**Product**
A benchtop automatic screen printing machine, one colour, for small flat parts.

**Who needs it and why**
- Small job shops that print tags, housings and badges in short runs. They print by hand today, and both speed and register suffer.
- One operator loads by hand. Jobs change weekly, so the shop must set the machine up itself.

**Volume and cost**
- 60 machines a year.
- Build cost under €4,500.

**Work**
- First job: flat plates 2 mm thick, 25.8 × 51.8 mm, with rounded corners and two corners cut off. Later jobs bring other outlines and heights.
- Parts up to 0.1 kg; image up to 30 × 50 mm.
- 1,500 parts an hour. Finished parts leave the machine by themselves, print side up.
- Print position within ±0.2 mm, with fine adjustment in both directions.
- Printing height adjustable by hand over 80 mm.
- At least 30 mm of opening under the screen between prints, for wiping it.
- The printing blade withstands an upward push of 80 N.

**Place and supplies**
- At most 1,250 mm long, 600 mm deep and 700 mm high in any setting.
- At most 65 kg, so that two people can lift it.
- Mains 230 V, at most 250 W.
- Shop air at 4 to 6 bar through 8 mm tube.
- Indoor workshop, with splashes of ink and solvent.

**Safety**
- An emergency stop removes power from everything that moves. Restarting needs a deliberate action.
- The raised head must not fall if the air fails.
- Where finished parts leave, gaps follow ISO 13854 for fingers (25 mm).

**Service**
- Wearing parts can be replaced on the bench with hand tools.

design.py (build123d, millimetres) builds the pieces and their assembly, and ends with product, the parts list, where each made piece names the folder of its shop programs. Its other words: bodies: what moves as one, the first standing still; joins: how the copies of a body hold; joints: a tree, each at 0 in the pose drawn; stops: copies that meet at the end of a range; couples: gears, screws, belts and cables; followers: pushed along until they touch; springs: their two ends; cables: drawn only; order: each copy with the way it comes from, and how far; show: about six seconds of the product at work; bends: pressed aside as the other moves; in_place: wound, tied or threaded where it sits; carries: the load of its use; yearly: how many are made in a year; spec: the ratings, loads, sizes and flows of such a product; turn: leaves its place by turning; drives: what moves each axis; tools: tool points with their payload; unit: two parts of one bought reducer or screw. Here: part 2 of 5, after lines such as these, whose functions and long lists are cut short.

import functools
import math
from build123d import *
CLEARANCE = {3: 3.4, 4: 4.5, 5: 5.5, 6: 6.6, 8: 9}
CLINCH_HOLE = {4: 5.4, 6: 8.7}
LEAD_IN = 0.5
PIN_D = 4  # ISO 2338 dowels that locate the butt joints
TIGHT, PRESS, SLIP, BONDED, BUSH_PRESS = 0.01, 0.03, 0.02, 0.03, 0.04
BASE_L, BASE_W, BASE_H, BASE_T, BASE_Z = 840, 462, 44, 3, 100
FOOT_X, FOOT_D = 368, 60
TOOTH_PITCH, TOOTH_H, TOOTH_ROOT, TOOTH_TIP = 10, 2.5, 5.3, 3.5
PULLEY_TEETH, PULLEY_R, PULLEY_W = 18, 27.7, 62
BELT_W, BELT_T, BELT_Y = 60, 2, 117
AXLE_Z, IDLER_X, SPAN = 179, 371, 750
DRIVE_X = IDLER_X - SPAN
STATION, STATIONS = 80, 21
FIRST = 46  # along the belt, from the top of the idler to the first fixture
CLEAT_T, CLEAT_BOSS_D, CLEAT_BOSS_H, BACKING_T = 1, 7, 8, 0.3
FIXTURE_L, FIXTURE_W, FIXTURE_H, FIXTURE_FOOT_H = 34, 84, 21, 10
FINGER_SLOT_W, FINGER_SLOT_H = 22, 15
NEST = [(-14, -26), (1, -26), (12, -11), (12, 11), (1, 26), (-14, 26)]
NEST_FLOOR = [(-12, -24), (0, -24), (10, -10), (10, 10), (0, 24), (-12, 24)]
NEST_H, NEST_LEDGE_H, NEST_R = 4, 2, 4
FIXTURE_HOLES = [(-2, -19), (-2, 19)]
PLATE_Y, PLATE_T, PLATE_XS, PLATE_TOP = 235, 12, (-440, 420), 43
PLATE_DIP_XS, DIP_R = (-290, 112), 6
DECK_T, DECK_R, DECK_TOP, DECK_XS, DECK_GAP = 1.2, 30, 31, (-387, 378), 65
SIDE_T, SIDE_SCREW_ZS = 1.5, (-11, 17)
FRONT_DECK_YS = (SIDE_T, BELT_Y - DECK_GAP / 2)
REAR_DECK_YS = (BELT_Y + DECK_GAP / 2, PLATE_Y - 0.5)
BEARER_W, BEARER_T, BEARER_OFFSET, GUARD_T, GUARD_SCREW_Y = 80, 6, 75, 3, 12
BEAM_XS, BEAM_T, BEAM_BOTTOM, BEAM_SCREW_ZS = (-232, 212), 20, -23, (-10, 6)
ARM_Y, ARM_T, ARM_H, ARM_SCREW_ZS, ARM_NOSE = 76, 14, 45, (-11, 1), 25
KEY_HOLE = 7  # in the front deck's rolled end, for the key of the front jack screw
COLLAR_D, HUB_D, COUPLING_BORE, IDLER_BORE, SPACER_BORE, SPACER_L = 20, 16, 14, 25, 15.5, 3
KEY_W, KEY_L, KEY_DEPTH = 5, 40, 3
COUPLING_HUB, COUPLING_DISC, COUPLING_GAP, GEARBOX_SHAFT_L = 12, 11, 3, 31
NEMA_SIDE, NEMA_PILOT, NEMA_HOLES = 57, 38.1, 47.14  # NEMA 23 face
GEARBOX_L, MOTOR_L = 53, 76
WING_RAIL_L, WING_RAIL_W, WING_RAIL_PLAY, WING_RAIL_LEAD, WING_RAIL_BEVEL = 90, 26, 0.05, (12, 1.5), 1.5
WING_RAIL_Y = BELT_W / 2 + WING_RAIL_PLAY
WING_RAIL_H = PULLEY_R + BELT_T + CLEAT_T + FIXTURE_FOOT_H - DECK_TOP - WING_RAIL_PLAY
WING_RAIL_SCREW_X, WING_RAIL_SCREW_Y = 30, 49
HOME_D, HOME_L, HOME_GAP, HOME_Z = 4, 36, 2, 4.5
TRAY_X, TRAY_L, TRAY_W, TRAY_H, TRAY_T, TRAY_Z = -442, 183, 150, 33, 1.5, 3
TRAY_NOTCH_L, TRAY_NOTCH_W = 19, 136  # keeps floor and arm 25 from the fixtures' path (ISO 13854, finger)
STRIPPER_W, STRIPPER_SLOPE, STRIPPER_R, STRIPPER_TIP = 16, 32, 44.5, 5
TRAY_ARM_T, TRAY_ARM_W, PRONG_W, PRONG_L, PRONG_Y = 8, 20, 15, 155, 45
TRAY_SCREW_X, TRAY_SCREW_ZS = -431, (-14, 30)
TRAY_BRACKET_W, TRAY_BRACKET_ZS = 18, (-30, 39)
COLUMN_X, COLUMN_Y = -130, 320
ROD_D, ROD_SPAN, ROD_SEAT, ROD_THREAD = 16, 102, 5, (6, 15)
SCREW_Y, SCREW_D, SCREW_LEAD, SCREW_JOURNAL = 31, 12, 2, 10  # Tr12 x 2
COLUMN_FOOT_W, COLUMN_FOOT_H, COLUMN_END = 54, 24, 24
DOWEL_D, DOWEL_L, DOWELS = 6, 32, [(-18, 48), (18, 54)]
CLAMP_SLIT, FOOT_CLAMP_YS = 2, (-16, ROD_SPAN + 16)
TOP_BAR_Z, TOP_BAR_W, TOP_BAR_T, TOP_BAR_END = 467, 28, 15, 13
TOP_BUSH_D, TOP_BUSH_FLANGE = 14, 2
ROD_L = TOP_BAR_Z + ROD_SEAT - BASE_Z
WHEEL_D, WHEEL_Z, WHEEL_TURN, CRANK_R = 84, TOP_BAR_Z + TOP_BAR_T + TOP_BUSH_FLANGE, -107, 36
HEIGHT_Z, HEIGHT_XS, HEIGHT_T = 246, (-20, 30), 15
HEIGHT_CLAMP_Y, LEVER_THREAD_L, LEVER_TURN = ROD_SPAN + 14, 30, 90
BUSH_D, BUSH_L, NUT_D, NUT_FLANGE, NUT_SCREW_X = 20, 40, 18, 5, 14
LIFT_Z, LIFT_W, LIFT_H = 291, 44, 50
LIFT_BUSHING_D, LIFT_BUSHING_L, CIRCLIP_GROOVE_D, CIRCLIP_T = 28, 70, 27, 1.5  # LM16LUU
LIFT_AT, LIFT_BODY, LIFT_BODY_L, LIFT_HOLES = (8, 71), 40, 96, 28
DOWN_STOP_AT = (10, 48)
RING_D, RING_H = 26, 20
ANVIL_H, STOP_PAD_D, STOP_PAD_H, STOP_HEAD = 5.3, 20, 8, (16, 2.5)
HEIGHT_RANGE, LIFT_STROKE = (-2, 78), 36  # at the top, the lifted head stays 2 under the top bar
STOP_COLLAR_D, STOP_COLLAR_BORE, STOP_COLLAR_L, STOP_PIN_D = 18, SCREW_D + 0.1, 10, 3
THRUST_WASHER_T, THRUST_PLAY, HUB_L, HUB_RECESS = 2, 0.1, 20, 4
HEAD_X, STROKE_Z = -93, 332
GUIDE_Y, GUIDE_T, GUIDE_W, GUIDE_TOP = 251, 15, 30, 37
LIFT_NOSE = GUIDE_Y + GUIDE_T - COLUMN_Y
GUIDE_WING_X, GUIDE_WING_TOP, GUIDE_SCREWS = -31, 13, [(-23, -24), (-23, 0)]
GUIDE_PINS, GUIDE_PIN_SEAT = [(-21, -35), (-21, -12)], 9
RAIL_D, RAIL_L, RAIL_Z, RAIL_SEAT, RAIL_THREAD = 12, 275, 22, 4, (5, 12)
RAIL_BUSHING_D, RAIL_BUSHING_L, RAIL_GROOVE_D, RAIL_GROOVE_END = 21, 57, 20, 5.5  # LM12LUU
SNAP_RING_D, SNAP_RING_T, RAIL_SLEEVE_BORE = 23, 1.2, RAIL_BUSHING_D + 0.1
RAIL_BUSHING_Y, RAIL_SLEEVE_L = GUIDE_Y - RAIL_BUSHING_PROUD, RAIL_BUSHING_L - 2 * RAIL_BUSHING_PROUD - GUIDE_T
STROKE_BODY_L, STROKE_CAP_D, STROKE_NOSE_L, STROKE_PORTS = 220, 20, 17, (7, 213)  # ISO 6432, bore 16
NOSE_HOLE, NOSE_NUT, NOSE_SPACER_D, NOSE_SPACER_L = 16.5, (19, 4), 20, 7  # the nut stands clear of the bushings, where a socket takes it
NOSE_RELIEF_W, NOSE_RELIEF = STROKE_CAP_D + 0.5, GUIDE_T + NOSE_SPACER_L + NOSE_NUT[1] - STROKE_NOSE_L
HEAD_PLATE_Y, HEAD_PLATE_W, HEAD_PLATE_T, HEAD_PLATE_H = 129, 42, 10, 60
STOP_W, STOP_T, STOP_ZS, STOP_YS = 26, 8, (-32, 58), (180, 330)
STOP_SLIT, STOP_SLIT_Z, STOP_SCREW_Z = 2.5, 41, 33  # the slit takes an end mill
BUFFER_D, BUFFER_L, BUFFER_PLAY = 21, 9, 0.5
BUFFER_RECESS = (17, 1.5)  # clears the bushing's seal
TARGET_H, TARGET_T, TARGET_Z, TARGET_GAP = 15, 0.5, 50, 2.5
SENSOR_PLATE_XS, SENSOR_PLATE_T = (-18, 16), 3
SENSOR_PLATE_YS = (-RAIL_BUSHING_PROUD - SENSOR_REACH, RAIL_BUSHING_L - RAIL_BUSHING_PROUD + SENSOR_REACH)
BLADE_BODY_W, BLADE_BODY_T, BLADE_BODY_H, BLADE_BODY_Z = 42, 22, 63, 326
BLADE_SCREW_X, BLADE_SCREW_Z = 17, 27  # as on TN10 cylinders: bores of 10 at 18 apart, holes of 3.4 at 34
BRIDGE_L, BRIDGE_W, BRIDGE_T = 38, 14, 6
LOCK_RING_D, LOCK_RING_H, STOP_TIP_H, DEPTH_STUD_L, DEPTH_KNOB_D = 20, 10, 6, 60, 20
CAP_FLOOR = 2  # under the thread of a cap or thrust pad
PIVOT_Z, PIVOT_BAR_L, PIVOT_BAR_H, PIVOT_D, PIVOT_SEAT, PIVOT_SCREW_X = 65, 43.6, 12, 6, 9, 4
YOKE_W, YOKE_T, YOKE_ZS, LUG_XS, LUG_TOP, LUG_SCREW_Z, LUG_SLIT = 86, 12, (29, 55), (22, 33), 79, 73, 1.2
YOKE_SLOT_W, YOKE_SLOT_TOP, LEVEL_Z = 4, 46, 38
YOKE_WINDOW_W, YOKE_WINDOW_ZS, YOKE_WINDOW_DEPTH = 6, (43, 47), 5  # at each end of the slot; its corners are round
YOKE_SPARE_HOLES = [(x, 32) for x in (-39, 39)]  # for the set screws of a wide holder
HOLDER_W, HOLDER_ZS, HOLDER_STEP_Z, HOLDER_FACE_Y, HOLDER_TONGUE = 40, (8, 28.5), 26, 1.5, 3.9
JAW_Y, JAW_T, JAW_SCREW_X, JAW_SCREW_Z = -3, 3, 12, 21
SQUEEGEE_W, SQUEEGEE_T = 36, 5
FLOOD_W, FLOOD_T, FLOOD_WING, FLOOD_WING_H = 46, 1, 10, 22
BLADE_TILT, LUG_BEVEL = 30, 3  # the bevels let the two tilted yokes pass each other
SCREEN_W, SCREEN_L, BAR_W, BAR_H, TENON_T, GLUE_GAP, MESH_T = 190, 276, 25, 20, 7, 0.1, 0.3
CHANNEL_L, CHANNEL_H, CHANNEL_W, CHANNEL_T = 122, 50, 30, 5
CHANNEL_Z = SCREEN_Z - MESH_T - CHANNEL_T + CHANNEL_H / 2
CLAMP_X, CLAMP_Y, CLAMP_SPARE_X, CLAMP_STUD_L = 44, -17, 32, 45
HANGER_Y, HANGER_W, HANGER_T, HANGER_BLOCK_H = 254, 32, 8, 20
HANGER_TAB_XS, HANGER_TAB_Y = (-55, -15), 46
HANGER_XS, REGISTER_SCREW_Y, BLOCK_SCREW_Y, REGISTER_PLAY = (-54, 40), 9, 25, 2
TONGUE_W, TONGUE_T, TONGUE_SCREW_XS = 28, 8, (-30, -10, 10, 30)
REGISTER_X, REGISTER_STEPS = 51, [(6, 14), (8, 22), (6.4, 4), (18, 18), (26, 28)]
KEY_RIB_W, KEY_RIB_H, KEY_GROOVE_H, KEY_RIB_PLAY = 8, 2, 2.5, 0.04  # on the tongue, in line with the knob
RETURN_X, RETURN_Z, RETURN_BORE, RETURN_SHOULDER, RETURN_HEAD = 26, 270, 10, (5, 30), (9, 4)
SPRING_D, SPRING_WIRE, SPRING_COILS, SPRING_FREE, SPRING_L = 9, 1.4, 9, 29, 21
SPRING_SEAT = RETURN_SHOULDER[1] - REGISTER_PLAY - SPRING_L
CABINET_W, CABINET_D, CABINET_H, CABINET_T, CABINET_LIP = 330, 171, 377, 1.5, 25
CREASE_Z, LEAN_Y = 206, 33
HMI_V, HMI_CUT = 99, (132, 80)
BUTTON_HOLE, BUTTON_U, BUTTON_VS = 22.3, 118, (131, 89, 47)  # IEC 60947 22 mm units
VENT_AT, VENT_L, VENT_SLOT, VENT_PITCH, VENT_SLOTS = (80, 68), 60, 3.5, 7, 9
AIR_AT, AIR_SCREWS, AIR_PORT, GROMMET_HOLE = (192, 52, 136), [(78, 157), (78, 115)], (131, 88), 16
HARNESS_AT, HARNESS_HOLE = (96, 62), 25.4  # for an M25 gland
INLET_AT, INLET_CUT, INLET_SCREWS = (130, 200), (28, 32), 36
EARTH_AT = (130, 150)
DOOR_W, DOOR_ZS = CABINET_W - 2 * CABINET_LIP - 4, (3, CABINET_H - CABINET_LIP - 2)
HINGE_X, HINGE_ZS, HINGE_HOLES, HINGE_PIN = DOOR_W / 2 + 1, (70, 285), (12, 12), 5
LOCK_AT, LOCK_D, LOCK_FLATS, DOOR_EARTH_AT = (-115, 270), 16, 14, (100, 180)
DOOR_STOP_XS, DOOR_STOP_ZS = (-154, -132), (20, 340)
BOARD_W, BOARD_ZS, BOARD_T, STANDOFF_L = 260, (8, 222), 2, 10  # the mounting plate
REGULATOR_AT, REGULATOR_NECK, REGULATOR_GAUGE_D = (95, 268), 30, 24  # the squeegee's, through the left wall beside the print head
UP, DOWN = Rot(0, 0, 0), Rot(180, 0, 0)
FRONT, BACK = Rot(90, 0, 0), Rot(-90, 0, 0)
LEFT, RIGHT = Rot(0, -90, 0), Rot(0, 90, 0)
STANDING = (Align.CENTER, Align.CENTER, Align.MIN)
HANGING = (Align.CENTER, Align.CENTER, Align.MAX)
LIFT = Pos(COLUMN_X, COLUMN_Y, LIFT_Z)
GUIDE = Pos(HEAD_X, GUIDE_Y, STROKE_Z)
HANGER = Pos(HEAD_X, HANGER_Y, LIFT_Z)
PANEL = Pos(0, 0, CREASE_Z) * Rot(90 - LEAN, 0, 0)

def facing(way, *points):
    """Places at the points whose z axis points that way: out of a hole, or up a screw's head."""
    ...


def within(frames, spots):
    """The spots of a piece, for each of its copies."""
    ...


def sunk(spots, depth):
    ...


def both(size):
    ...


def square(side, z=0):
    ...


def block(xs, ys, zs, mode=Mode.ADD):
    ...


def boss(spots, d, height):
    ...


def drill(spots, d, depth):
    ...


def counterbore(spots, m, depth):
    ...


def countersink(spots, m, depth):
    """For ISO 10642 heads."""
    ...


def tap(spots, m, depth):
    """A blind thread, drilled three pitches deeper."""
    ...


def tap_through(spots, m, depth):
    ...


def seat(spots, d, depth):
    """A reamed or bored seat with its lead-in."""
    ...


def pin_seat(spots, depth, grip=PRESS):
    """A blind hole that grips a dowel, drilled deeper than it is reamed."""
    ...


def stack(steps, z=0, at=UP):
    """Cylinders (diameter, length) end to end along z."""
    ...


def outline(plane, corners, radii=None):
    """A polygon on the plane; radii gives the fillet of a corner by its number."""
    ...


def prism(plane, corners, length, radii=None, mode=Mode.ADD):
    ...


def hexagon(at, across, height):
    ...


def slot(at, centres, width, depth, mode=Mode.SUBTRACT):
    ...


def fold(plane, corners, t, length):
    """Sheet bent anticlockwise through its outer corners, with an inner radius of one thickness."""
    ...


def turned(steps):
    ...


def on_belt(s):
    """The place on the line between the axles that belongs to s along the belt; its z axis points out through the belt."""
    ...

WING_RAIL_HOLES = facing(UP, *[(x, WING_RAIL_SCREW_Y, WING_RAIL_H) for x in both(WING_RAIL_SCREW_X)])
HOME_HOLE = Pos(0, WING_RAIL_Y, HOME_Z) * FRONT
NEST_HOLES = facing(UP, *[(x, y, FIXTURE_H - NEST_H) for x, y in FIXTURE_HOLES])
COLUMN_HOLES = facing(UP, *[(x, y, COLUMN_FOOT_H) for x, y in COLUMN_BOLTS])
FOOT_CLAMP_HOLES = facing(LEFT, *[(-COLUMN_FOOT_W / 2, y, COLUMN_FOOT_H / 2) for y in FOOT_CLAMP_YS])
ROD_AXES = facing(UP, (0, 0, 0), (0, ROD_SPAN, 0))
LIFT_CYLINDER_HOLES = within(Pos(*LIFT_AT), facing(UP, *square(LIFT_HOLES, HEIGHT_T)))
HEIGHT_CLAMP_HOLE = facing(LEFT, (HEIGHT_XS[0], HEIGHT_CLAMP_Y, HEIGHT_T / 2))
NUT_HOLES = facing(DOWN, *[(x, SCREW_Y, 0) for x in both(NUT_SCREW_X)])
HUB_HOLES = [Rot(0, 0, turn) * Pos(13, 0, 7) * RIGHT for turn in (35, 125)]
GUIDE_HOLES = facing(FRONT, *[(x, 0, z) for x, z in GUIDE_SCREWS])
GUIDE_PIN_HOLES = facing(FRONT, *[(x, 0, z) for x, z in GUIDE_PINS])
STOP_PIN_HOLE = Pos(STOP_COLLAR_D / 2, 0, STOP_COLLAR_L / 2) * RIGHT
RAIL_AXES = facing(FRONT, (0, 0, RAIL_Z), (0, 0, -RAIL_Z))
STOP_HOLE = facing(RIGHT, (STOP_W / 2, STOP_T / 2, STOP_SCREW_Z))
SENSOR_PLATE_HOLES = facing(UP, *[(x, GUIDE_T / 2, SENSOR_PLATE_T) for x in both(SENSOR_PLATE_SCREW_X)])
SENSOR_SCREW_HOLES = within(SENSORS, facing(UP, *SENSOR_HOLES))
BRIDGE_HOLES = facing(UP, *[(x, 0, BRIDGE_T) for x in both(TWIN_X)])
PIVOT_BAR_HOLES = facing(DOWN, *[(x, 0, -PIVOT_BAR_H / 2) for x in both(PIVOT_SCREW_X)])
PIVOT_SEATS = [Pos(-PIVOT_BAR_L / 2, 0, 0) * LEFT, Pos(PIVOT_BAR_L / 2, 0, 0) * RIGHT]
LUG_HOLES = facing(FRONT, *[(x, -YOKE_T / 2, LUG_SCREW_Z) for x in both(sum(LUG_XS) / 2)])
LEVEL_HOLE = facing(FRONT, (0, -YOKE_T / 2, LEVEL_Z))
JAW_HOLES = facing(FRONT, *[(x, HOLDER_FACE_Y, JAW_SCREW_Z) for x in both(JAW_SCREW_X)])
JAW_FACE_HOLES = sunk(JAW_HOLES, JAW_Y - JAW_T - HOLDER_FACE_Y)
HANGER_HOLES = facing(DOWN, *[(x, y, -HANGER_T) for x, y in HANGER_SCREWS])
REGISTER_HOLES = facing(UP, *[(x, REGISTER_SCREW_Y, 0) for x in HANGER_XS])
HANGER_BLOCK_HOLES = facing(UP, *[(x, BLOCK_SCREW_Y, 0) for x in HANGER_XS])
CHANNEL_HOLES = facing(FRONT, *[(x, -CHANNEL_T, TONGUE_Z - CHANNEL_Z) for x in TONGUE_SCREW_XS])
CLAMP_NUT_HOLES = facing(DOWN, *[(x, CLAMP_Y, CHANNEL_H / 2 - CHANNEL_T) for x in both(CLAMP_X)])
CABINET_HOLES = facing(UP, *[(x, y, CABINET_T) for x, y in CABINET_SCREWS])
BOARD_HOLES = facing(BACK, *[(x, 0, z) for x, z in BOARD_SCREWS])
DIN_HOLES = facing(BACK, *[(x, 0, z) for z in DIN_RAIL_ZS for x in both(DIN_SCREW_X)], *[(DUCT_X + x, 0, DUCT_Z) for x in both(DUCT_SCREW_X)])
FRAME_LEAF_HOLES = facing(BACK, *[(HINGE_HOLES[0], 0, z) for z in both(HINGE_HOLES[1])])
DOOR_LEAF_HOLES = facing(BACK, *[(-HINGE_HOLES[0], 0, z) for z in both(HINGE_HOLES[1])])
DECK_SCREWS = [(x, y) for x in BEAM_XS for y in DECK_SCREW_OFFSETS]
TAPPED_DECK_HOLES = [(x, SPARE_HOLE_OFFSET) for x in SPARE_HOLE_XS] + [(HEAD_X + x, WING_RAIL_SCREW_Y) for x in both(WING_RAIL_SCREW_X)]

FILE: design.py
def make_nip_guard():
    """Closes the underside of a deck, so that no finger gets between belt and pulley."""
    with BuildPart() as guard:
        block(DECK_XS, both(BEARER_W / 2), (-GUARD_T, 0))
        fillet(guard.edges().filter_by(Axis.Z), 3)
        drill(facing(UP, *[(x, y) for x in BEAM_XS for y in both(GUARD_SCREW_Y)]), CLEARANCE[4], GUARD_T)
    return guard.part


def deck(ys):
    """Sheet with both ends rolled under."""
    # It is too thin to countersink and takes button heads
    middle, length = sum(DECK_XS) / 2, DECK_XS[1] - DECK_XS[0]
    holes = [(x, BELT_Y + y) for x, offset in DECK_SCREWS + TAPPED_DECK_HOLES for y in both(offset)]
    with BuildPart() as sheet:
        with BuildSketch(Plane.XZ.offset(-ys[0])):
            with Locations((middle, -DECK_R)):
                SlotCenterToCenter(length, 2 * DECK_R)
                SlotCenterToCenter(length, 2 * (DECK_R - DECK_T), mode=Mode.SUBTRACT)
                Rectangle(length, 2 * DECK_R, align=(Align.CENTER, Align.MAX), mode=Mode.SUBTRACT)
        extrude(amount=ys[0] - ys[1])
        drill(facing(UP, *[(x, y) for x, y in holes if ys[0] < y < ys[1]]), CLEARANCE[4], DECK_T)
    return sheet.part


def make_front_deck():
    with BuildPart() as sheet:
        add(deck(FRONT_DECK_YS))
        drill(facing(RIGHT, (DECK_XS[1] + DECK_R, ARM_Y, -DECK_TOP)), KEY_HOLE, DECK_R / 2)
    return sheet.part


def make_rear_deck():
    return deck(REAR_DECK_YS)


def make_side_plate():
    """Reaches down to the base's bent edge, so that no hand gets under the front deck to the lower run."""
    left, right, bottom = DECK_XS[0] - DECK_R, DECK_XS[1] + DECK_R, BASE_Z - AXLE_Z - DECK_TOP
    with BuildPart() as plate:
        prism(Plane.XZ, [(left, bottom), (right, bottom), (right, 0), (left, 0)], -SIDE_T, {2: DECK_R, 3: DECK_R})
        drill(facing(FRONT, *[(x, 0, z - DECK_TOP) for x in BEAM_XS for z in SIDE_SCREW_ZS]), CLEARANCE[5], SIDE_T)
    return plate.part


def make_wing_rail():
    """The front one is the rear one turned round. Each is set against a fixture with a feeler before its screws are drawn tight."""
    x, (run, flare), inner, outer = WING_RAIL_L / 2, WING_RAIL_LEAD, WING_RAIL_Y, WING_RAIL_Y + WING_RAIL_W
    with BuildPart() as rail:
        prism(Plane.XY, [(run - x, inner), (x - run, inner), (x, inner + flare), (x, outer), (-x, outer), (-x, inner + flare)], WING_RAIL_H)
        for end in both(x):
            corners = [(end, WING_RAIL_H - WING_RAIL_BEVEL), (end, WING_RAIL_H), (end - math.copysign(WING_RAIL_BEVEL, end), WING_RAIL_H)]
            prism(Plane.XZ, corners, -outer, mode=Mode.SUBTRACT)
        counterbore(WING_RAIL_HOLES, 4, WING_RAIL_H)
        drill([HOME_HOLE], HOME_D + 0.1, WING_RAIL_W)
        tap_through(facing(UP, (0, WING_RAIL_SCREW_Y, WING_RAIL_H)), 3, WING_RAIL_H)
    return rail.part


def make_tray():
    """Its tongue takes each part from under, print side up, and lets it slide down onto the floor."""
    y, slope, under = TRAY_W / 2, math.radians(STRIPPER_SLOPE), STRIPPER_R - TRAY_T
    axle = Vector(DRIVE_X - TRAY_X, -TRAY_Z)
    tip = axle + Vector(STRIPPER_TIP, under).rotate(Axis.Z, STRIPPER_SLOPE)
    with BuildPart() as tray:
        fold(Plane.YZ, [(-y, TRAY_H), (-y, 0), (y, 0), (y, TRAY_H)], TRAY_T, -TRAY_L)
        for end, radius in ((-1, 8), (0, 2)):
            fillet(tray.edges().filter_by(Axis.Y).group_by(Axis.Z)[-1].group_by(Axis.X)[end], radius)
        with BuildSketch():
            RectangleRounded(2 * TRAY_NOTCH_L, TRAY_NOTCH_W, 3)
        extrude(amount=TRAY_T, mode=Mode.SUBTRACT)
        fold(Plane.XZ.offset(-STRIPPER_W / 2), [(-TRAY_NOTCH_L, 0), (tip.X - tip.Y / math.tan(slope), 0), (tip.X, tip.Y)], TRAY_T, STRIPPER_W)
        fillet(tray.edges().filter_by(lambda edge: edge.center().X > 0 and edge.length < 2 * TRAY_T), 5)
    return tray.part


def make_tray_prong():
    """Two lie across the arm; the tray is welded on them."""
    with BuildPart() as prong:
        block((-PRONG_L, 0), both(PRONG_W / 2), (-TRAY_ARM_T, 0))
    return prong.part


def make_tray_arm():
    with BuildPart() as arm:
        block((-TRAY_ARM_W, 0), (-PRONG_Y - PRONG_W / 2, PLATE_Y + PLATE_T - BELT_Y), (-TRAY_ARM_T, 0))
    return arm.part


def make_tray_bracket():
    """Lies behind the back plate and carries the arm. Its upper screw comes from the front, its lower one from behind."""
    (bottom, top), x = TRAY_BRACKET_ZS, TRAY_BRACKET_W / 2
    nose, shoulder = TRAY_X - TRAY_NOTCH_L - TRAY_ARM_W - TRAY_SCREW_X - 3, TRAY_Z - TRAY_ARM_T
    corners = [(x, bottom), (x, top), (-x, top), (-x, shoulder), (nose, shoulder), (nose, bottom)]
    lower, upper = facing(FRONT, *[(0, 0, z) for z in TRAY_SCREW_ZS])
    with BuildPart() as bracket:
        prism(Plane.XZ, corners, -TRAY_ARM_T, dict.fromkeys(range(len(corners)), 3))
        drill([lower], CLEARANCE[5], TRAY_ARM_T)
        tap_through([upper], 5, TRAY_ARM_T)
    return bracket.part


def nest_outline(corners):
    return outline(Plane.XY.offset(FIXTURE_H), corners, dict.fromkeys(range(len(corners)), NEST_R))


def make_fixture():
    """A stepped nest for one part, with a finger slot across it; its wings ride over the decks."""
    with BuildPart() as fixture:
        Box(FIXTURE_L, BELT_W, FIXTURE_FOOT_H, align=STANDING)
        block(both(FIXTURE_L / 2), both(FIXTURE_W / 2), (FIXTURE_FOOT_H, FIXTURE_H))
        block(both(FIXTURE_L), both(FINGER_SLOT_W / 2), (FIXTURE_H - FINGER_SLOT_H, FIXTURE_H), Mode.SUBTRACT)
        extrude(nest_outline(NEST), NEST_LEDGE_H, dir=(0, 0, -1), mode=Mode.SUBTRACT)
        extrude(nest_outline(NEST_FLOOR), NEST_H, dir=(0, 0, -1), mode=Mode.SUBTRACT)
        counterbore(NEST_HOLES, 3, FIXTURE_H)
        drill(facing(DOWN, *FIXTURE_HOLES), CLEAT_BOSS_D + 0.1, CLEAT_BOSS_H + 0.3)
    return fixture.part


# ================================================================ Column
def make_column_foot():
    """Each rod stands in a slit clamp."""
    with BuildPart() as foot:
        block(both(COLUMN_FOOT_W / 2), (-COLUMN_END, ROD_SPAN + COLUMN_END), (0, COLUMN_FOOT_H))
        seat(sunk(ROD_AXES, -COLUMN_FOOT_H), ROD_D + SLIP, COLUMN_FOOT_H)
        counterbore(COLUMN_HOLES, 8, COLUMN_FOOT_H)
        seat(sunk(facing(UP, *DOWELS), -COLUMN_FOOT_H), DOWEL_D - PRESS, COLUMN_FOOT_H)
        tap(sunk(FOOT_CLAMP_HOLES, COLUMN_FOOT_W / 2), 6, 17)
        counterbore(FOOT_CLAMP_HOLES, 6, COLUMN_FOOT_W / 2)
        for ys in ((-COLUMN_END, 0), (ROD_SPAN, ROD_SPAN + COLUMN_END)):
            block(both(CLAMP_SLIT / 2), ys, (0, COLUMN_FOOT_H), Mode.SUBTRACT)
    return foot.part


def make_column_rod():
    with BuildPart() as rod:
        turned([(ROD_D, ROD_L)])
        tap([Pos(0, 0, ROD_L)], *ROD_THREAD)
    return rod.part


def make_top_bar():
    with BuildPart() as bar:
        block(both(TOP_BAR_W / 2), (-TOP_BAR_END, ROD_SPAN + TOP_BAR_END), (0, TOP_BAR_T))
        chamfer(bar.edges().filter_by(Axis.Z), 1)
        seat(within(ROD_AXES, [DOWN]), ROD_D + 0.05, ROD_SEAT)
        counterbore(sunk(ROD_AXES, -TOP_BAR_T), 6, TOP_BAR_T)
        seat([Pos(0, SCREW_Y, TOP_BAR_T)], TOP_BUSH_D, TOP_BAR_T)
    return bar.part


def make_stop_collar():
    """Pinned on the lead screw, it ends the height setting while the head still has its whole lift. It passes through the lift block."""
    with BuildPart() as collar:
        turned([(STOP_COLLAR_D, STOP_COLLAR_L)])
        Hole(STOP_COLLAR_BORE / 2)
        drill([STOP_PIN_HOLE], STOP_PIN_D + 0.1, STOP_COLLAR_D)
    return collar.part


def make_height_plate():
    """Rides on the lead nut and carries the lift cylinder. Once set, it is clamped on the rear rod against the squeegee's thrust."""
    front_rod, rear_rod = sunk(ROD_AXES, -HEIGHT_T)
    with BuildPart() as plate:
        block(HEIGHT_XS, (-LIFT_W / 2, ROD_SPAN + LIFT_W / 2), (0, HEIGHT_T))
        chamfer(plate.edges().filter_by(Axis.Z), 2)
        seat([front_rod], BUSH_D, HEIGHT_T)
        seat([rear_rod], ROD_D + SLIP, HEIGHT_T)
        tap(sunk(HEIGHT_CLAMP_HOLE, -HEIGHT_XS[0]), 6, 13)
        drill(HEIGHT_CLAMP_HOLE, CLEARANCE[6], -HEIGHT_XS[0])
        block(both(CLAMP_SLIT / 2), (ROD_SPAN, ROD_SPAN + LIFT_W / 2), (0, HEIGHT_T), Mode.SUBTRACT)
        seat(facing(DOWN, (0, SCREW_Y, 0)), NUT_D, HEIGHT_T)
        tap_through(NUT_HOLES, 4, HEIGHT_T)
        drill(facing(DOWN, LIFT_AT), 17, HEIGHT_T)
        counterbore(LIFT_CYLINDER_HOLES, 5, HEIGHT_T)
        tap_through(facing(DOWN, DOWN_STOP_AT), 8, HEIGHT_T)
    return plate.part


def make_lift_block():
    """Runs on two ball bushings and carries the print stroke and the screen."""
    x, front, rear = LIFT_W / 2, LIFT_NOSE, ROD_SPAN + LIFT_W / 2
    to_block = LIFT.inverse()
    with BuildPart() as lift:
        prism(Plane.XY, [(HEAD_X + GUIDE_WING_X - COLUMN_X - 4, front), (x, front), (x, rear), (-x, rear), (-x, -COLUMN_END)], LIFT_H)
        seat(sunk(ROD_AXES, -LIFT_H), LIFT_BUSHING_D, LIFT_H)
        drill(facing(DOWN, (0, SCREW_Y, 0)), STOP_COLLAR_D + 2, LIFT_H)
        tap(facing(DOWN, LIFT_AT), 8, 18)
        tap(facing(DOWN, DOWN_STOP_AT), 6, 22)
        tap(within(to_block * GUIDE, sunk(GUIDE_HOLES, GUIDE_T)), 6, 14)
        pin_seat(within(to_block * GUIDE, sunk(GUIDE_PIN_HOLES, GUIDE_T)), GUIDE_PIN_SEAT)
        tap(within(to_block * HANGER, sunk(HANGER_HOLES, HANGER_T)), 5, 9.5)
    return lift.part


def buffer(d, bore, length):
    with BuildPart() as ring:
        Cylinder(d / 2, length, align=STANDING)
        chamfer(ring.edges().sort_by(Axis.Z)[-1], LEAD_IN)
        Hole(bore / 2)
    return ring.part


def make_lift_buffer():
    return buffer(RING_D, ROD_D + BUFFER_PLAY, RING_H)


# ================================================================ Print stroke
def make_guide_block():
    x, bottom = GUIDE_W / 2, LIFT_Z - STROKE_Z
    corners = [(GUIDE_WING_X, bottom), (x, bottom), (x, GUIDE_TOP), (-x, GUIDE_TOP), (-x, GUIDE_WING_TOP), (GUIDE_WING_X, GUIDE_WING_TOP)]
    with BuildPart() as guide:
        prism(Plane.XZ, corners, -GUIDE_T, {4: DIP_R})
        seat(RAIL_AXES, RAIL_BUSHING_D + BONDED, GUIDE_T)
        drill([FRONT], NOSE_HOLE, GUIDE_T)  # for the M16 x 1.5 nose of an ISO 6432 cylinder
        slot(Pos(x / 2, GUIDE_T, 0) * BACK, x, NOSE_RELIEF_W, NOSE_RELIEF)
        counterbore(GUIDE_HOLES, 6, GUIDE_T)
        seat(GUIDE_PIN_HOLES, PIN_D + SLIP, GUIDE_T)
        tap(sunk(SENSOR_PLATE_HOLES, SENSOR_PLATE_T - GUIDE_TOP), 3, 6)
    return guide.part


def make_bushing_sleeve():
    """Fills a ball bushing's length between the guide block and its rear snap ring."""
    with BuildPart() as sleeve:
        Cylinder(SNAP_RING_D / 2, RAIL_SLEEVE_L, align=STANDING)
        seat([Pos(0, 0, RAIL_SLEEVE_L)], RAIL_SLEEVE_BORE, RAIL_SLEEVE_L)
    return sleeve.part


def make_nose_spacer():
    with BuildPart() as spacer:
        Cylinder(NOSE_SPACER_D / 2, NOSE_SPACER_L, align=STANDING)
        Hole(NOSE_HOLE / 2)
    return spacer.part


def make_traverse_rod():
    with BuildPart() as rod:
        turned([(RAIL_D, RAIL_L)])
        tap([DOWN, Pos(0, 0, RAIL_L)], *RAIL_THREAD)
    return rod.part


def make_head_plate():
    """Ties the traverse rods to the piston rod and carries both blade cylinders."""
    with BuildPart() as plate:
        block(both(HEAD_PLATE_W / 2), (0, HEAD_PLATE_T), both(HEAD_PLATE_H / 2))
        seat(facing(BACK, *[(0, HEAD_PLATE_T, z) for z in both(RAIL_Z)]), RAIL_D + 0.05, RAIL_SEAT)
        countersink(RAIL_AXES, 5, HEAD_PLATE_T)
        tap_through([FRONT], 6, HEAD_PLATE_T)
        tap_through(facing(FRONT, *[(x, 0, BLADE_BODY_Z + BLADE_SCREW_Z - STROKE_Z) for x in both(BLADE_SCREW_X)]), 3, HEAD_PLATE_T)
    return plate.part


def stop_bar(window):
    """Clamped on the upper rod; its top carries the target of a proximity switch."""
    upright = STOP_SLIT_Z - RAIL_Z
    with BuildPart() as bar:
        block(both(STOP_W / 2), (0, STOP_T), STOP_ZS)
        chamfer(bar.edges().filter_by(Axis.Y), 1.5)
        seat(RAIL_AXES[:1], RAIL_D + SLIP, STOP_T)
        drill(RAIL_AXES[1:], RAIL_D + 0.3, STOP_T)
        drill([FRONT], window, STOP_T)
        tap_through(STOP_HOLE, 4, STOP_W)
        drill(STOP_HOLE, CLEARANCE[4], STOP_W / 2)
        slot(FRONT * Pos(0, RAIL_Z + upright / 2) * Rot(0, 0, 90), upright, STOP_SLIT, STOP_T)
        slot(FRONT * Pos(STOP_W / 2, STOP_SLIT_Z), STOP_W, STOP_SLIT, STOP_T)
    return bar.part


def make_front_stop():
    return stop_bar(7.5)


def make_rear_stop():
    return stop_bar(STROKE_CAP_D + 1)


def make_stroke_buffer():
    """Its rim meets the steel shell of the bushing."""
    with BuildPart() as ring:
        add(buffer(BUFFER_D, RAIL_D + BUFFER_PLAY, BUFFER_L))
        seat([Pos(0, 0, BUFFER_L)], *BUFFER_RECESS)
    return ring.part


def make_switch_target():
    """Steel, which the switch sees at 4 mm; the stop brings it to 2.5."""
    with BuildPart() as target:
        with BuildSketch():
            RectangleRounded(STOP_W, TARGET_H, 3)
        extrude(amount=TARGET_T)
    return target.part


def make_sensor_plate():
    with BuildPart() as plate:
        block(SENSOR_PLATE_XS, SENSOR_PLATE_YS, (0, SENSOR_PLATE_T))
        fillet(plate.edges().filter_by(Axis.Z), 2)
        countersink(SENSOR_PLATE_HOLES, 3, SENSOR_PLATE_T)
        tap_through(SENSOR_SCREW_HOLES, 3, SENSOR_PLATE_T)
    return plate.part


# ================================================================ Blades
def make_bridge():
    """Joins the tops of a blade cylinder's rods and carries its depth screw."""
    with BuildPart() as bridge:
        with BuildSketch():
            RectangleRounded(BRIDGE_L, BRIDGE_W, 4)
        extrude(amount=BRIDGE_T)
        countersink(BRIDGE_HOLES, 3, BRIDGE_T)
        tap_through([DOWN], 5, BRIDGE_T)
    return bridge.part


def make_lock_ring():
    with BuildPart() as ring:
        turned([(LOCK_RING_D, LOCK_RING_H)])
        tap_through([DOWN], 5, LOCK_RING_H)
    return ring.part


def make_pivot_bar():
    with BuildPart() as bar:
        Box(PIVOT_BAR_L, YOKE_T, PIVOT_BAR_H)
        counterbore(PIVOT_BAR_HOLES, 3, PIVOT_BAR_H)
        drill(PIVOT_SEATS, PIVOT_D - 0.2, PIVOT_SEAT + 1)
        seat(PIVOT_SEATS, PIVOT_D - PRESS, PIVOT_SEAT)
    return bar.part


def make_blade_yoke():
    """Its slit lugs clamp the blade's angle; the holder levels itself on the middle screw before that is drawn tight."""
    x, (low, high), (inner, outer) = YOKE_W / 2, YOKE_ZS, LUG_XS
    half = [(x, low), (x, high), (outer, high), (outer, LUG_TOP), (inner, LUG_TOP), (inner, high)]
    with BuildPart() as yoke:
        prism(Plane.XZ.offset(-YOKE_T / 2), [*half, *[(-a, b) for a, b in half[::-1]]], YOKE_T, dict.fromkeys((2, 5, 6, 9), 3.5))
        chamfer(yoke.edges().filter_by(Axis.X).group_by(Axis.Z)[-1].group_by(Axis.Y)[-1], LUG_BEVEL)
        seat([Pos(outer, 0, PIVOT_Z) * RIGHT, Pos(-outer, 0, PIVOT_Z) * LEFT], PIVOT_D + SLIP, outer - inner)
        tap_through(LUG_HOLES + LEVEL_HOLE, 4, YOKE_T)
        drill(LUG_HOLES + LEVEL_HOLE, CLEARANCE[4], YOKE_T / 2)
        block(both(x), both(LUG_SLIT / 2), (PIVOT_Z, LUG_TOP), Mode.SUBTRACT)
        tap_through(facing(FRONT, *[(a, -YOKE_T / 2, z) for a, z in YOKE_SPARE_HOLES]), 3, YOKE_T)
        for end, way in ((-x, LEFT), (x, RIGHT)):
            window = Pos(end, JAW_Y + YOKE_SLOT_W / 2, sum(YOKE_WINDOW_ZS) / 2) * way
            slot(window, YOKE_WINDOW_ZS[1] - YOKE_WINDOW_ZS[0], YOKE_WINDOW_W, YOKE_WINDOW_DEPTH)
        block(both(x), (JAW_Y, JAW_Y + YOKE_SLOT_W), (low, YOKE_SLOT_TOP), Mode.SUBTRACT)
    return yoke.part


def make_blade_holder():
    low, high = HOLDER_ZS
    with BuildPart() as holder:
        block(both(HOLDER_W / 2), (JAW_Y, YOKE_T / 2), (HOLDER_STEP_Z, high))
        block(both(HOLDER_W / 2), (HOLDER_FACE_Y, YOKE_T / 2), (low, HOLDER_STEP_Z))
        block(both(HOLDER_W / 2), (JAW_Y, JAW_Y + HOLDER_TONGUE), (high, YOKE_SLOT_TOP - 1))
        tap_through(JAW_HOLES, 4, YOKE_T)
        drill(LEVEL_HOLE, 4.1, YOKE_T)
    return holder.part


def make_squeegee_jaw():
    with BuildPart() as jaw:
        block(both(HOLDER_W / 2), (JAW_Y - JAW_T, JAW_Y), HOLDER_ZS)
        fillet(jaw.edges().filter_by(Axis.Y), 1)
        drill(JAW_FACE_HOLES, CLEARANCE[4], JAW_T)
    return jaw.part


def make_squeegee():
    """75 Shore A polyurethane; the jaw squeezes it by a tenth."""
    with BuildPart() as blade:
        block(both(SQUEEGEE_W / 2), (HOLDER_FACE_Y - SQUEEGEE_T, HOLDER_FACE_Y), (0, HOLDER_STEP_Z))
        drill(JAW_FACE_HOLES, CLEARANCE[4], YOKE_T)
    return blade.part


def make_flood_blade():
    """Its wings keep the ink in front of it; they are raked to clear the mesh when it is tilted."""
    x, y = FLOOD_W / 2, HOLDER_FACE_Y
    root, tip = y - 2 * FLOOD_T, y - FLOOD_WING
    with BuildPart() as blade:
        fold(Plane.XY, [(x, tip), (x, y), (-x, y), (-x, tip)], FLOOD_T, FLOOD_WING_H)
        prism(Plane.YZ.offset(-x), [(root, 0), (tip, (root - tip) * math.tan(math.radians(BLADE_TILT))), (tip, 0)], FLOOD_W, mode=Mode.SUBTRACT)
        fillet(blade.edges().filter_by(Axis.X).group_by(Axis.Y)[0], 3)
        block(both(HOLDER_W / 2), (y - FLOOD_T, y), (0, HOLDER_STEP_Z))
        drill(sunk(JAW_HOLES, -FLOOD_T), CLEARANCE[4], FLOOD_T)
    return blade.part


# ================================================================ Screen
def make_hanger_plate():
    x, (a, b) = CHANNEL_L / 2, HANGER_TAB_XS
    corners = [(-x, 0), (x, 0), (x, HANGER_W), (b, HANGER_W), (b, HANGER_TAB_Y), (a, HANGER_TAB_Y), (-x, HANGER_W)]
    with BuildPart() as plate:
        prism(Plane.XY, corners, -HANGER_T, {3: DIP_R})
        countersink(HANGER_HOLES, 5, HANGER_T)
        drill(HANGER_BLOCK_HOLES, CLEARANCE[5], HANGER_T)
        for spot in REGISTER_HOLES:
            slot(spot * Rot(0, 0, 90), 2 * REGISTER_PLAY, CLEARANCE[5], HANGER_T)
    return plate.part


def make_hanger_block():
    with BuildPart() as hanger:
        block(both(CHANNEL_L / 2), (0, HANGER_W), (-HANGER_BLOCK_H, 0))
        drill(REGISTER_HOLES, CLEARANCE[5] + 2 * REGISTER_PLAY, HANGER_BLOCK_H)
        tap(HANGER_BLOCK_HOLES, 5, 10)
        register = facing(FRONT, (REGISTER_X, 0, -HANGER_BLOCK_H / 2))
        tap_through(register, 8, HANGER_W)
        drill(register, CLEARANCE[8], 12)
        block([REGISTER_X + x for x in both(KEY_RIB_W / 2)], (0, HANGER_W), (-HANGER_BLOCK_H, KEY_GROOVE_H - HANGER_BLOCK_H), Mode.SUBTRACT)
        pocket = facing(BACK, (RETURN_X, HANGER_W, RETURN_Z - LIFT_Z + HANGER_T))
        drill(pocket, CLEARANCE[5], HANGER_W)
        drill(pocket, RETURN_BORE, HANGER_W - SPRING_SEAT)
    return hanger.part

def make_clamp_tongue():
    """Reaches back from the channel under the hanger block. Its rib keeps the screen square, and two screws draw it up once that is in register."""
    with BuildPart() as tongue:
        block(both(CHANNEL_L / 2), (0, TONGUE_W), both(TONGUE_T / 2))
        block([REGISTER_X + x for x in both((KEY_RIB_W - KEY_RIB_PLAY) / 2)], (0, TONGUE_W), (0, TONGUE_T / 2 + KEY_RIB_H))
        tap_through(within(Pos(0, REGISTER_PLAY, TONGUE_T / 2), REGISTER_HOLES), 5, TONGUE_T)
        tap(facing(FRONT, *[(x, 0, 0) for x in TONGUE_SCREW_XS]), 4, 13)
    return tongue.part


def make_screen_channel():
    with BuildPart() as channel:
        block(both(CHANNEL_L / 2), (-CHANNEL_W, 0), both(CHANNEL_H / 2))
        block(both(CHANNEL_L / 2), (-CHANNEL_W, -CHANNEL_T), both(CHANNEL_H / 2 - CHANNEL_T), Mode.SUBTRACT)
        tap_through(facing(UP, *[(x, CLAMP_Y, CHANNEL_H / 2) for x in both(CLAMP_SPARE_X)]), 6, CHANNEL_T)
        drill(CLAMP_NUT_HOLES, CLINCH_HOLE[6], CHANNEL_T)
        drill(CHANNEL_HOLES, CLEARANCE[4], CHANNEL_T)
        tap_through(facing(BACK, (RETURN_X, 0, RETURN_Z - CHANNEL_Z)), 4, CHANNEL_T)
    return channel.part


def make_register_knob():
    """An M8 thimble screw whose tip sets the channel forward against the return spring."""
    with BuildPart() as knob:
        turned(REGISTER_STEPS)
    return knob.part


def make_return_spring():
    with BuildPart() as spring:
        Cylinder(SPRING_D / 2, SPRING_L, align=STANDING)
        Hole(SPRING_D / 2 - SPRING_WIRE)
    return spring.part


def make_screen_side():
    """With the fork of a bridle joint at each end."""
    with BuildPart() as bar:
        Box(SCREEN_L, BAR_W, BAR_H)
        with Locations(*[(x, 0) for x in both((SCREEN_L - BAR_W) / 2)]):
            Box(BAR_W, BAR_W, TENON_T, mode=Mode.SUBTRACT)
    return bar.part


def make_screen_end():
    """With a tenon at each end."""
    with BuildPart() as bar:
        Box(SCREEN_W - 2 * BAR_W, BAR_W, BAR_H)
        Box(SCREEN_W, BAR_W, TENON_T - GLUE_GAP)
    return bar.part


def make_mesh():
    """Polyester mesh, stretched to 18 N/cm, glued under the frame, trimmed, and coated with the emulsion of its stencil."""
    with BuildPart() as mesh:
        Box(SCREEN_W - 4, SCREEN_L - 4, MESH_T, align=HANGING)
    return mesh.part


# ================================================================ Cabinet
CABINET_PROFILE = [(CABINET_D, CABINET_H), (LEAN_Y, CABINET_H), (0, CREASE_Z), (0, 0)]


def make_cabinet_shell():
    """Front, sloping panel, top and the lip over the door in one sheet."""
    width = CABINET_W - 2 * CABINET_T
    with BuildPart() as shell:
        fold(Plane.YZ.offset(-width / 2), [(CABINET_D, CABINET_H - CABINET_LIP), *CABINET_PROFILE], CABINET_T, width)
        with BuildSketch(Plane(PANEL)):
            with Locations((0, HMI_V)):
                RectangleRounded(*HMI_CUT, 1)
            with Locations(*[(-BUTTON_U, v) for v in BUTTON_VS[:2]], *[(BUTTON_U, v) for v in BUTTON_VS]):
                Circle(BUTTON_HOLE / 2)
        extrude(amount=-CABINET_T, mode=Mode.SUBTRACT)
    return shell.part


def cabinet_wall():
    """The right wall without its holes: one flange stands on the base, one frames the door. Its outer face is x = 0."""
    t, bend, lip = CABINET_T, 2 * CABINET_T, CABINET_LIP
    top, foot = CABINET_H - lip - 0.5, (20, CABINET_D - 12)
    corners = [*CABINET_PROFILE, (foot[0] - t, 0), (foot[0] - t, bend + t), (foot[0], bend + t), (foot[0], bend), (foot[1], bend),
               (foot[1], bend + t),
               (CABINET_D - bend, bend + t), (CABINET_D - bend, top), (CABINET_D - bend - t, top), (CABINET_D - bend - t, top + t),
               (CABINET_D, top + t)]
    with BuildPart() as wall:
        prism(Plane.YZ, corners, -t, {0: bend, 1: bend})
        fold(Plane.XY.offset(bend + t), [(0, CABINET_D - lip), (0, CABINET_D), (-lip, CABINET_D)], t, top - bend - t)
        fold(Plane.XZ.offset(-foot[1]), [(-lip, 0), (0, 0), (0, lip)], t, foot[1] - foot[0])
        drill(within(Pos(-CABINET_W / 2, 0), CABINET_HOLES[2:]), CLEARANCE[6], t)
    return wall.part


def make_right_wall():
    with BuildPart() as wall:
        add(cabinet_wall())
        with BuildSketch(Plane.YZ):
            with Locations(VENT_AT), GridLocations(0, VENT_PITCH, 1, VENT_SLOTS):
                SlotOverall(VENT_L, VENT_SLOT)
            with Locations(AIR_PORT):
                Circle(GROMMET_HOLE / 2)
            with Locations(*AIR_SCREWS):
                Circle(CLEARANCE[4] / 2)
        extrude(amount=-CABINET_T, mode=Mode.SUBTRACT)
        drill(within([Pos(HINGE_X - CABINET_W / 2, CABINET_D, z) for z in HINGE_ZS], FRAME_LEAF_HOLES), CLEARANCE[4], CABINET_T)
    return wall.part


def make_left_wall():
    with BuildPart() as wall:
        add(cabinet_wall().mirror(Plane.YZ))
        with BuildSketch(Plane.YZ):
            with Locations(HARNESS_AT):
                Circle(HARNESS_HOLE / 2)
            with Locations(REGULATOR_AT):
                Circle(REGULATOR_NECK / 2 + 0.25)
            with Locations(EARTH_AT):
                Circle(CLEARANCE[4] / 2)
            with Locations(INLET_AT):  # IEC 60320 C14 inlet with fuse
                RectangleRounded(*INLET_CUT, 2)
                with GridLocations(INLET_SCREWS, 0, 2, 1):
                    Circle(CLEARANCE[3] / 2)
        extrude(amount=CABINET_T, mode=Mode.SUBTRACT)
    return wall.part


def make_door():
    with BuildSketch() as lock_hole:
        Circle(LOCK_D / 2 + 0.2)
        Rectangle(LOCK_FLATS + 0.3, 2 * LOCK_D, mode=Mode.INTERSECT)
    with BuildPart() as door:
        with BuildSketch(Plane.XZ):
            with Locations((0, sum(DOOR_ZS) / 2)):
                RectangleRounded(DOOR_W, DOOR_ZS[1] - DOOR_ZS[0], 2)
            with Locations(LOCK_AT):
                add(lock_hole.sketch, mode=Mode.SUBTRACT)
            with Locations(DOOR_EARTH_AT):
                Circle(CLEARANCE[4] / 2, mode=Mode.SUBTRACT)
            with Locations((0, DOOR_ZS[1] - 40)), GridLocations(60, VENT_PITCH, 3, 4):  # the fan's air leaves here
                SlotOverall(50, VENT_SLOT, mode=Mode.SUBTRACT)
        extrude(amount=CABINET_T)
        drill(within([Pos(HINGE_X, 0, z) for z in HINGE_ZS], DOOR_LEAF_HOLES), CLEARANCE[4], CABINET_T)
    return door.part


def make_door_stop():
    """Welded behind the left wall's flange. The door shuts on its face and the lock's cam draws on its back."""
    with BuildPart() as stop:
        block(DOOR_STOP_XS, (-2 * CABINET_T, -CABINET_T), DOOR_STOP_ZS)
        fillet(stop.edges().filter_by(Axis.Y), 3)
    return stop.part


def make_mounting_plate():
    with BuildPart() as plate:
        block(both(BOARD_W / 2), (-BOARD_T, 0), BOARD_ZS)
        fillet(plate.edges().filter_by(Axis.Y), 3)
        drill(BOARD_HOLES, CLEARANCE[4], BOARD_T)
        drill(DIN_HOLES, CLINCH_HOLE[4], BOARD_T)
    return plate.part


# ================================================================ Standard parts
CAP_HEADS = {3: (5.5, 2.5), 4: (7, 3), 5: (8.5, 4), 6: (10, 5), 8: (13, 6)}  # head, key
BUTTON_HEADS = {3: (5.7, 1.65, 2), 4: (7.6, 2.2, 2.5), 5: (9.5, 2.75, 3)}  # head, height, key
NUTS = {"ISO4032 M3": (5.5, 2.4), "ISO4032 M4": (7, 3.2), "ISO10511 M4": (7, 5), "DIN929 M4": (9, 3.5), "DIN929 M5": (10, 4), "DIN929 M12": (19, 10),
        "ISO4035 M6": (10, 3), "ISO4035 M8": (13, 4), "ISO4035 M12": (18, 6)}  # across flats, height
CLINCH_BODIES = {4: (7.9, 2), 6: (11, 4)}  # diameter, height


def socket(top, key, depth):
    with BuildSketch(Plane.XY.offset(top)) as sketch:
        RegularPolygon(key / 2, 6, major_radius=False)
    extrude(sketch.sketch, -depth, mode=Mode.SUBTRACT)


def lathed(*corners):
    """A body of revolution about z through (radius, z)."""
    revolve(outline(Plane.XZ, corners), Axis.Z)


@functools.cache
def make_fastener(code):
    standard, size = code.split()
    d, length = (*map(float, size.lstrip("M").split("x")), 0)[:2]
    with BuildPart() as part:
        if code in NUTS:
            hexagon(UP, *NUTS[code])
            Hole(d / 2)
        elif standard == "CLINCH":
            stack([(CLINCH_HOLE[d], 0.9), CLINCH_BODIES[d]], -0.9)
            Hole(d / 2)
        elif standard == "ISO2338":
            Cylinder(d / 2, length, align=STANDING)
            chamfer(part.edges().filter_by(GeomType.CIRCLE), 0.4)
        else:
            Cylinder(d / 2, length, align=HANGING)
        if standard == "ISO4762":
            Cylinder(CAP_HEADS[d][0] / 2, d, align=STANDING)
            socket(d, CAP_HEADS[d][1], 0.55 * d)
        elif standard == "ISO4017":
            hexagon(UP, NUTS[f"ISO4035 M{d:g}"][0], ANVIL_H)
        elif standard == "ISO4026":
            socket(0, d / 2, d / 2)
        elif standard == "ISO7380":
            head, height, key = BUTTON_HEADS[d]
            lathed((0, 0), (head / 2, 0), (head / 2, 0.15 * height), (0.4 * head, 0.65 * height), (0.22 * head, height), (0, height))
            socket(height, key, 0.6 * height)
        elif standard == "ISO10642":
            Cone(d / 2, 1.12 * d, 0.62 * d, align=HANGING)
            socket(0, BUTTON_HEADS[d][2], 0.44 * d)
    return part.part


def make_sleeve(bore, *steps, z=0):
    """Any bought ring, bush, grommet or cap: (diameter, length) along z round one bore."""
    with BuildPart() as sleeve:
        stack(steps, z)
        if bore:
            Hole(bore / 2)
    return sleeve.part


def make_hex_nut(bore, across, height):
    with BuildPart() as nut:
        hexagon(UP, across, height)
        Hole(bore / 2)
    return nut.part


def make_gland(m, across, cap, height, bore):
    with BuildPart() as gland:
        lathed((0, -8), (m / 2, -8), (m / 2, 5.5), (cap / 2, 5.5), (cap / 2, height - 6), (0.36 * cap, height), (0, height))
        hexagon(UP, across, 3.5)
        Hole(bore / 2)
    return gland.part


# ================================================================ Bought units: base and conveyor
def make_foot_sole():
    with BuildPart() as sole:
        lathed((0, 0), (FOOT_D / 2, 0), (FOOT_D / 2, 8), (FOOT_D / 2 - 3, 12), (14, 24), (0, 24))
    return sole.part


def make_foot_stud():
    with BuildPart() as stud:
        stack([(24, 3), (12, 53)], 24)
        hexagon(Pos(0, 0, 27), 17, 7)
    return stud.part


def make_belt():
    tooth = [(-TOOTH_TIP / 2, PULLEY_R - TOOTH_H), (TOOTH_TIP / 2, PULLEY_R - TOOTH_H), (TOOTH_ROOT / 2, PULLEY_R + 0.1),
             (-TOOTH_ROOT / 2, PULLEY_R + 0.1)]
    teeth = [on_belt(s) for s in range(FIRST % TOOTH_PITCH, STATIONS * STATION, TOOTH_PITCH)]
    with BuildPart() as belt:
        with BuildSketch(Plane.XZ):
            with Locations((-SPAN / 2, 0)):
                SlotCenterToCenter(SPAN, 2 * (PULLEY_R + BELT_T))
                SlotCenterToCenter(SPAN, 2 * PULLEY_R, mode=Mode.SUBTRACT)
            with Locations(*[Pos(x, 0) * Rot(0, 0, turn) for x, turn in teeth]):
                Polygon(*tooth, align=None)
        extrude(amount=BELT_W / 2, both=True)
    return belt.part


CLEAT_TOP = PULLEY_R + BELT_T + CLEAT_T


def cleat_inserts(count):
    return facing(UP, *[(x - STATION * k, y, CLEAT_TOP + CLEAT_BOSS_H) for k in range(count) for x, y in FIXTURE_HOLES])


def make_cleats(count):
    """So many cleats in a row, with the belt's backing between them."""
    with BuildPart() as cleats:
        with Locations(*[(-STATION * k, 0, CLEAT_TOP) for k in range(count)]):
            Box(FIXTURE_L, BELT_W, CLEAT_T, align=HANGING)
        with Locations((FIXTURE_L / 2, 0, CLEAT_TOP - CLEAT_T)):
            Box(FIXTURE_L + STATION * (count - 1), BELT_W, BACKING_T, align=(Align.MAX, Align.CENTER, Align.MIN))
        boss(sunk(cleat_inserts(count), CLEAT_BOSS_H), CLEAT_BOSS_D, CLEAT_BOSS_H)
        drill(cleat_inserts(count), 3, CLEAT_BOSS_H)
    return cleats.part


def make_key():
    with BuildPart() as key:
        slot(Pos(0, 0, KEY_W), KEY_L - KEY_W, KEY_W, KEY_W, Mode.ADD)
    return key.part


def make_coupling():
    """Each hub is slit, with a screw across the slit; the disc between them takes up what the gearbox is out of line."""
    with BuildPart() as coupling:
        stack([(32, COUPLING_HUB), (29, COUPLING_DISC), (32, COUPLING_HUB)])
        Hole(COUPLING_BORE / 2)
        for z in (COUPLING_HUB / 2, COUPLING_HUB + COUPLING_DISC + COUPLING_HUB / 2):
            block(both(0.75), (-16, 0), (z - COUPLING_HUB / 2, z + COUPLING_HUB / 2), Mode.SUBTRACT)
            drill([Pos(16, -11, z) * RIGHT], 7.5, 11)
            stack([(4, 10), (7, 4)], -5, Pos(0, -11, z) * RIGHT)
    return coupling.part


def nema_body(length):
    with BuildSketch() as face:
        RectangleRounded(NEMA_SIDE, NEMA_SIDE, 4)
    extrude(face.sketch, length)
    boss([DOWN], NEMA_PILOT, 1.6)


GEARBOX_THREADS = facing(DOWN, *square(NEMA_HOLES)), facing(UP, *square(NEMA_HOLES, GEARBOX_L))


def make_gearbox_case():
    with BuildPart() as case:
        nema_body(GEARBOX_L)
        Hole(COUPLING_BORE / 2 + 0.05)
        drill([Pos(0, 0, GEARBOX_L)], NEMA_PILOT + 0.05, GEARBOX_L - 10)
        drill(GEARBOX_THREADS[0], 5, 12)
        drill(GEARBOX_THREADS[1], 4, 12)
    return case.part


def make_gearbox_input():
    with BuildPart() as sun:
        stack([(12, 5), (24, 20)], 25.5)
        drill([Pos(0, 0, 50.5)], 8, 19)
    return sun.part


def make_motor_stator():
    with BuildPart() as stator:
        nema_body(MOTOR_L)
        with Locations(*square(NEMA_SIDE, 5)):
            Box(20, 20, MOTOR_L, align=STANDING, mode=Mode.SUBTRACT)
        drill(facing(DOWN, *square(NEMA_HOLES)), 4.8, 5)
        drill([Pos(0, 0, MOTOR_L - 4)], 8.1, MOTOR_L)
        drill([Pos(0, 0, MOTOR_L - 12)], 35.4, MOTOR_L - 24)
        block((NEMA_SIDE / 2, NEMA_SIDE / 2 + 7), both(8), (MOTOR_L - 12, MOTOR_L - 2))  # socket
    return stator.part


# ================================================================ Bought units: column and head
SCREW_END_Z, SCREW_SHOULDER_Z = HEIGHT_Z - NUT_FLANGE + HEIGHT_RANGE[0], TOP_BAR_Z - THRUST_PLAY - THRUST_WASHER_T
STOP_COLLAR = Pos(0, 0, HEIGHT_Z + HEIGHT_T + HEIGHT_RANGE[1] - WHEEL_Z)


def make_lead_screw():
    """Sold with its ends machined. Its foot is the lower stop of the height setting. The head hangs on the washer that is
    screwed to its top, in the handwheel's hub; two flats take the handwheel's screws."""
    with BuildPart() as screw:
        stack([(NUT_D, 5), (SCREW_D, SCREW_SHOULDER_Z - SCREW_END_Z), (SCREW_JOURNAL, WHEEL_Z + HUB_L - SCREW_SHOULDER_Z)], SCREW_END_Z - 5 - WHEEL_Z)
        drill(HUB_HOLES, 7, 8.5)
        drill([Pos(0, 0, HUB_L)], 5, 12)
        drill([STOP_COLLAR * STOP_PIN_HOLE], STOP_PIN_D, STOP_COLLAR_D)
    return screw.part


def make_lead_nut():
    with BuildPart() as nut:
        slot(UP, NUT_D, 20, NUT_FLANGE, Mode.ADD)
        stack([(NUT_D - SLIP, HEIGHT_T)])
        Hole(SCREW_D / 2)
        drill(facing(UP, *[(x, 0) for x in both(NUT_SCREW_X)]), CLEARANCE[4], NUT_FLANGE)
    return nut.part


def make_handwheel():
    with BuildPart() as wheel:
        stack([(26, HUB_L + HUB_RECESS)])
        for turn in (0, 120, 240):
            prism(Plane(Rot(0, 0, turn) * FRONT).offset(-4), [(8, 17), (CRANK_R, 30), (CRANK_R, 36), (8, 23.5)], 8)
        boss([Pos(CRANK_R, 0, 34)], 10, 6)
        with Locations(Pos(0, 0, 33) * Rot(0, 0, 60)):
            Torus(CRANK_R, WHEEL_D / 2 - CRANK_R)
        drill([DOWN], SCREW_JOURNAL + SLIP, HUB_L)
        drill([Pos(0, 0, HUB_L + HUB_RECESS)], 16, HUB_RECESS)
        drill(HUB_HOLES, 5, 13)
    return wheel.part


def make_crank_grip():
    with BuildPart() as grip:
        lathed((0, 0), (7, 0), (9, 18), (9, 44), (8, 46), (0, 46))
    return grip.part


def make_clamp_lever():
    """Its arm hangs down when it is tight."""
    with BuildPart() as lever:
        stack([(6, LEVER_THREAD_L), (10, 4), (13.5, 20)], -LEVER_THREAD_L)
        prism(Plane.XZ.offset(-4), [(0, 14), (0, 23), (-45, 35), (-45, 29)], 8, {2: 2, 3: 2})
    return lever.part


def make_knob_stud(m, length):
    """Moulded 10 deep into its star knob."""
    return make_sleeve(0, (m, length + 10), z=-length)


def make_star_knob(m, d, height):
    with BuildPart() as knob:
        stack([(0.55 * d, height / 2)])
        with BuildSketch(Plane.XY.offset(height / 2)) as star:
            Circle(d / 2)
            with PolarLocations(0.6 * d, 5):
                Circle(0.22 * d, mode=Mode.SUBTRACT)
            fillet([v for v in star.vertices() if math.hypot(v.X, v.Y) > 0.49 * d], 0.08 * d)
        extrude(amount=height / 2)
        with Locations((0, 0, height - 1.2 * d)):
            Sphere(1.2 * d, rotation=(90, 0, 0), mode=Mode.INTERSECT)
        drill([DOWN], m, 10)
    return knob.part


def make_cap(m, *steps):
    """A thrust pad or nylon cap with a blind thread from above."""
    with BuildPart() as cap:
        stack(steps)
        drill([Pos(0, 0, CAP_FLOOR) * DOWN], m, sum(length for _, length in steps))
    return cap.part


def make_stop_pad():
    """Moulded on the flat steel head of its bolt."""
    with BuildPart() as pad:
        stack([(STOP_PAD_D, STOP_PAD_H)])
        drill([Pos(0, 0, STOP_PAD_H)], *STOP_HEAD)
    return pad.part


def make_return_screw():
    """Its shoulder seats on the channel."""
    with BuildPart() as screw:
        stack([(4, 7), RETURN_SHOULDER, RETURN_HEAD], -7)
        socket(RETURN_SHOULDER[1] + RETURN_HEAD[1], 3, 2.5)
    return screw.part


def make_lift_bushing():
    end = (LIFT_BUSHING_L - LIFT_H) / 2 - CIRCLIP_T
    d, groove = LIFT_BUSHING_D - TIGHT, (CIRCLIP_GROOVE_D, CIRCLIP_T)
    return make_sleeve(ROD_D + 0.04, (d, end), groove, (d, LIFT_H), groove, (d, end), z=-end - CIRCLIP_T)


def make_stroke_bushing():
    end, groove = (RAIL_BUSHING_D, RAIL_GROOVE_END), (RAIL_GROOVE_D, SNAP_RING_T)
    return make_sleeve(RAIL_D + 0.04, end, groove, (RAIL_BUSHING_D, GUIDE_T + RAIL_SLEEVE_L), groove, end)


def make_circlip(d, groove, t):
    with BuildPart() as clip:
        stack([(d, t)])
        Hole(groove / 2)
        block((0, d), both(2), (0, t), Mode.SUBTRACT)
    return clip.part
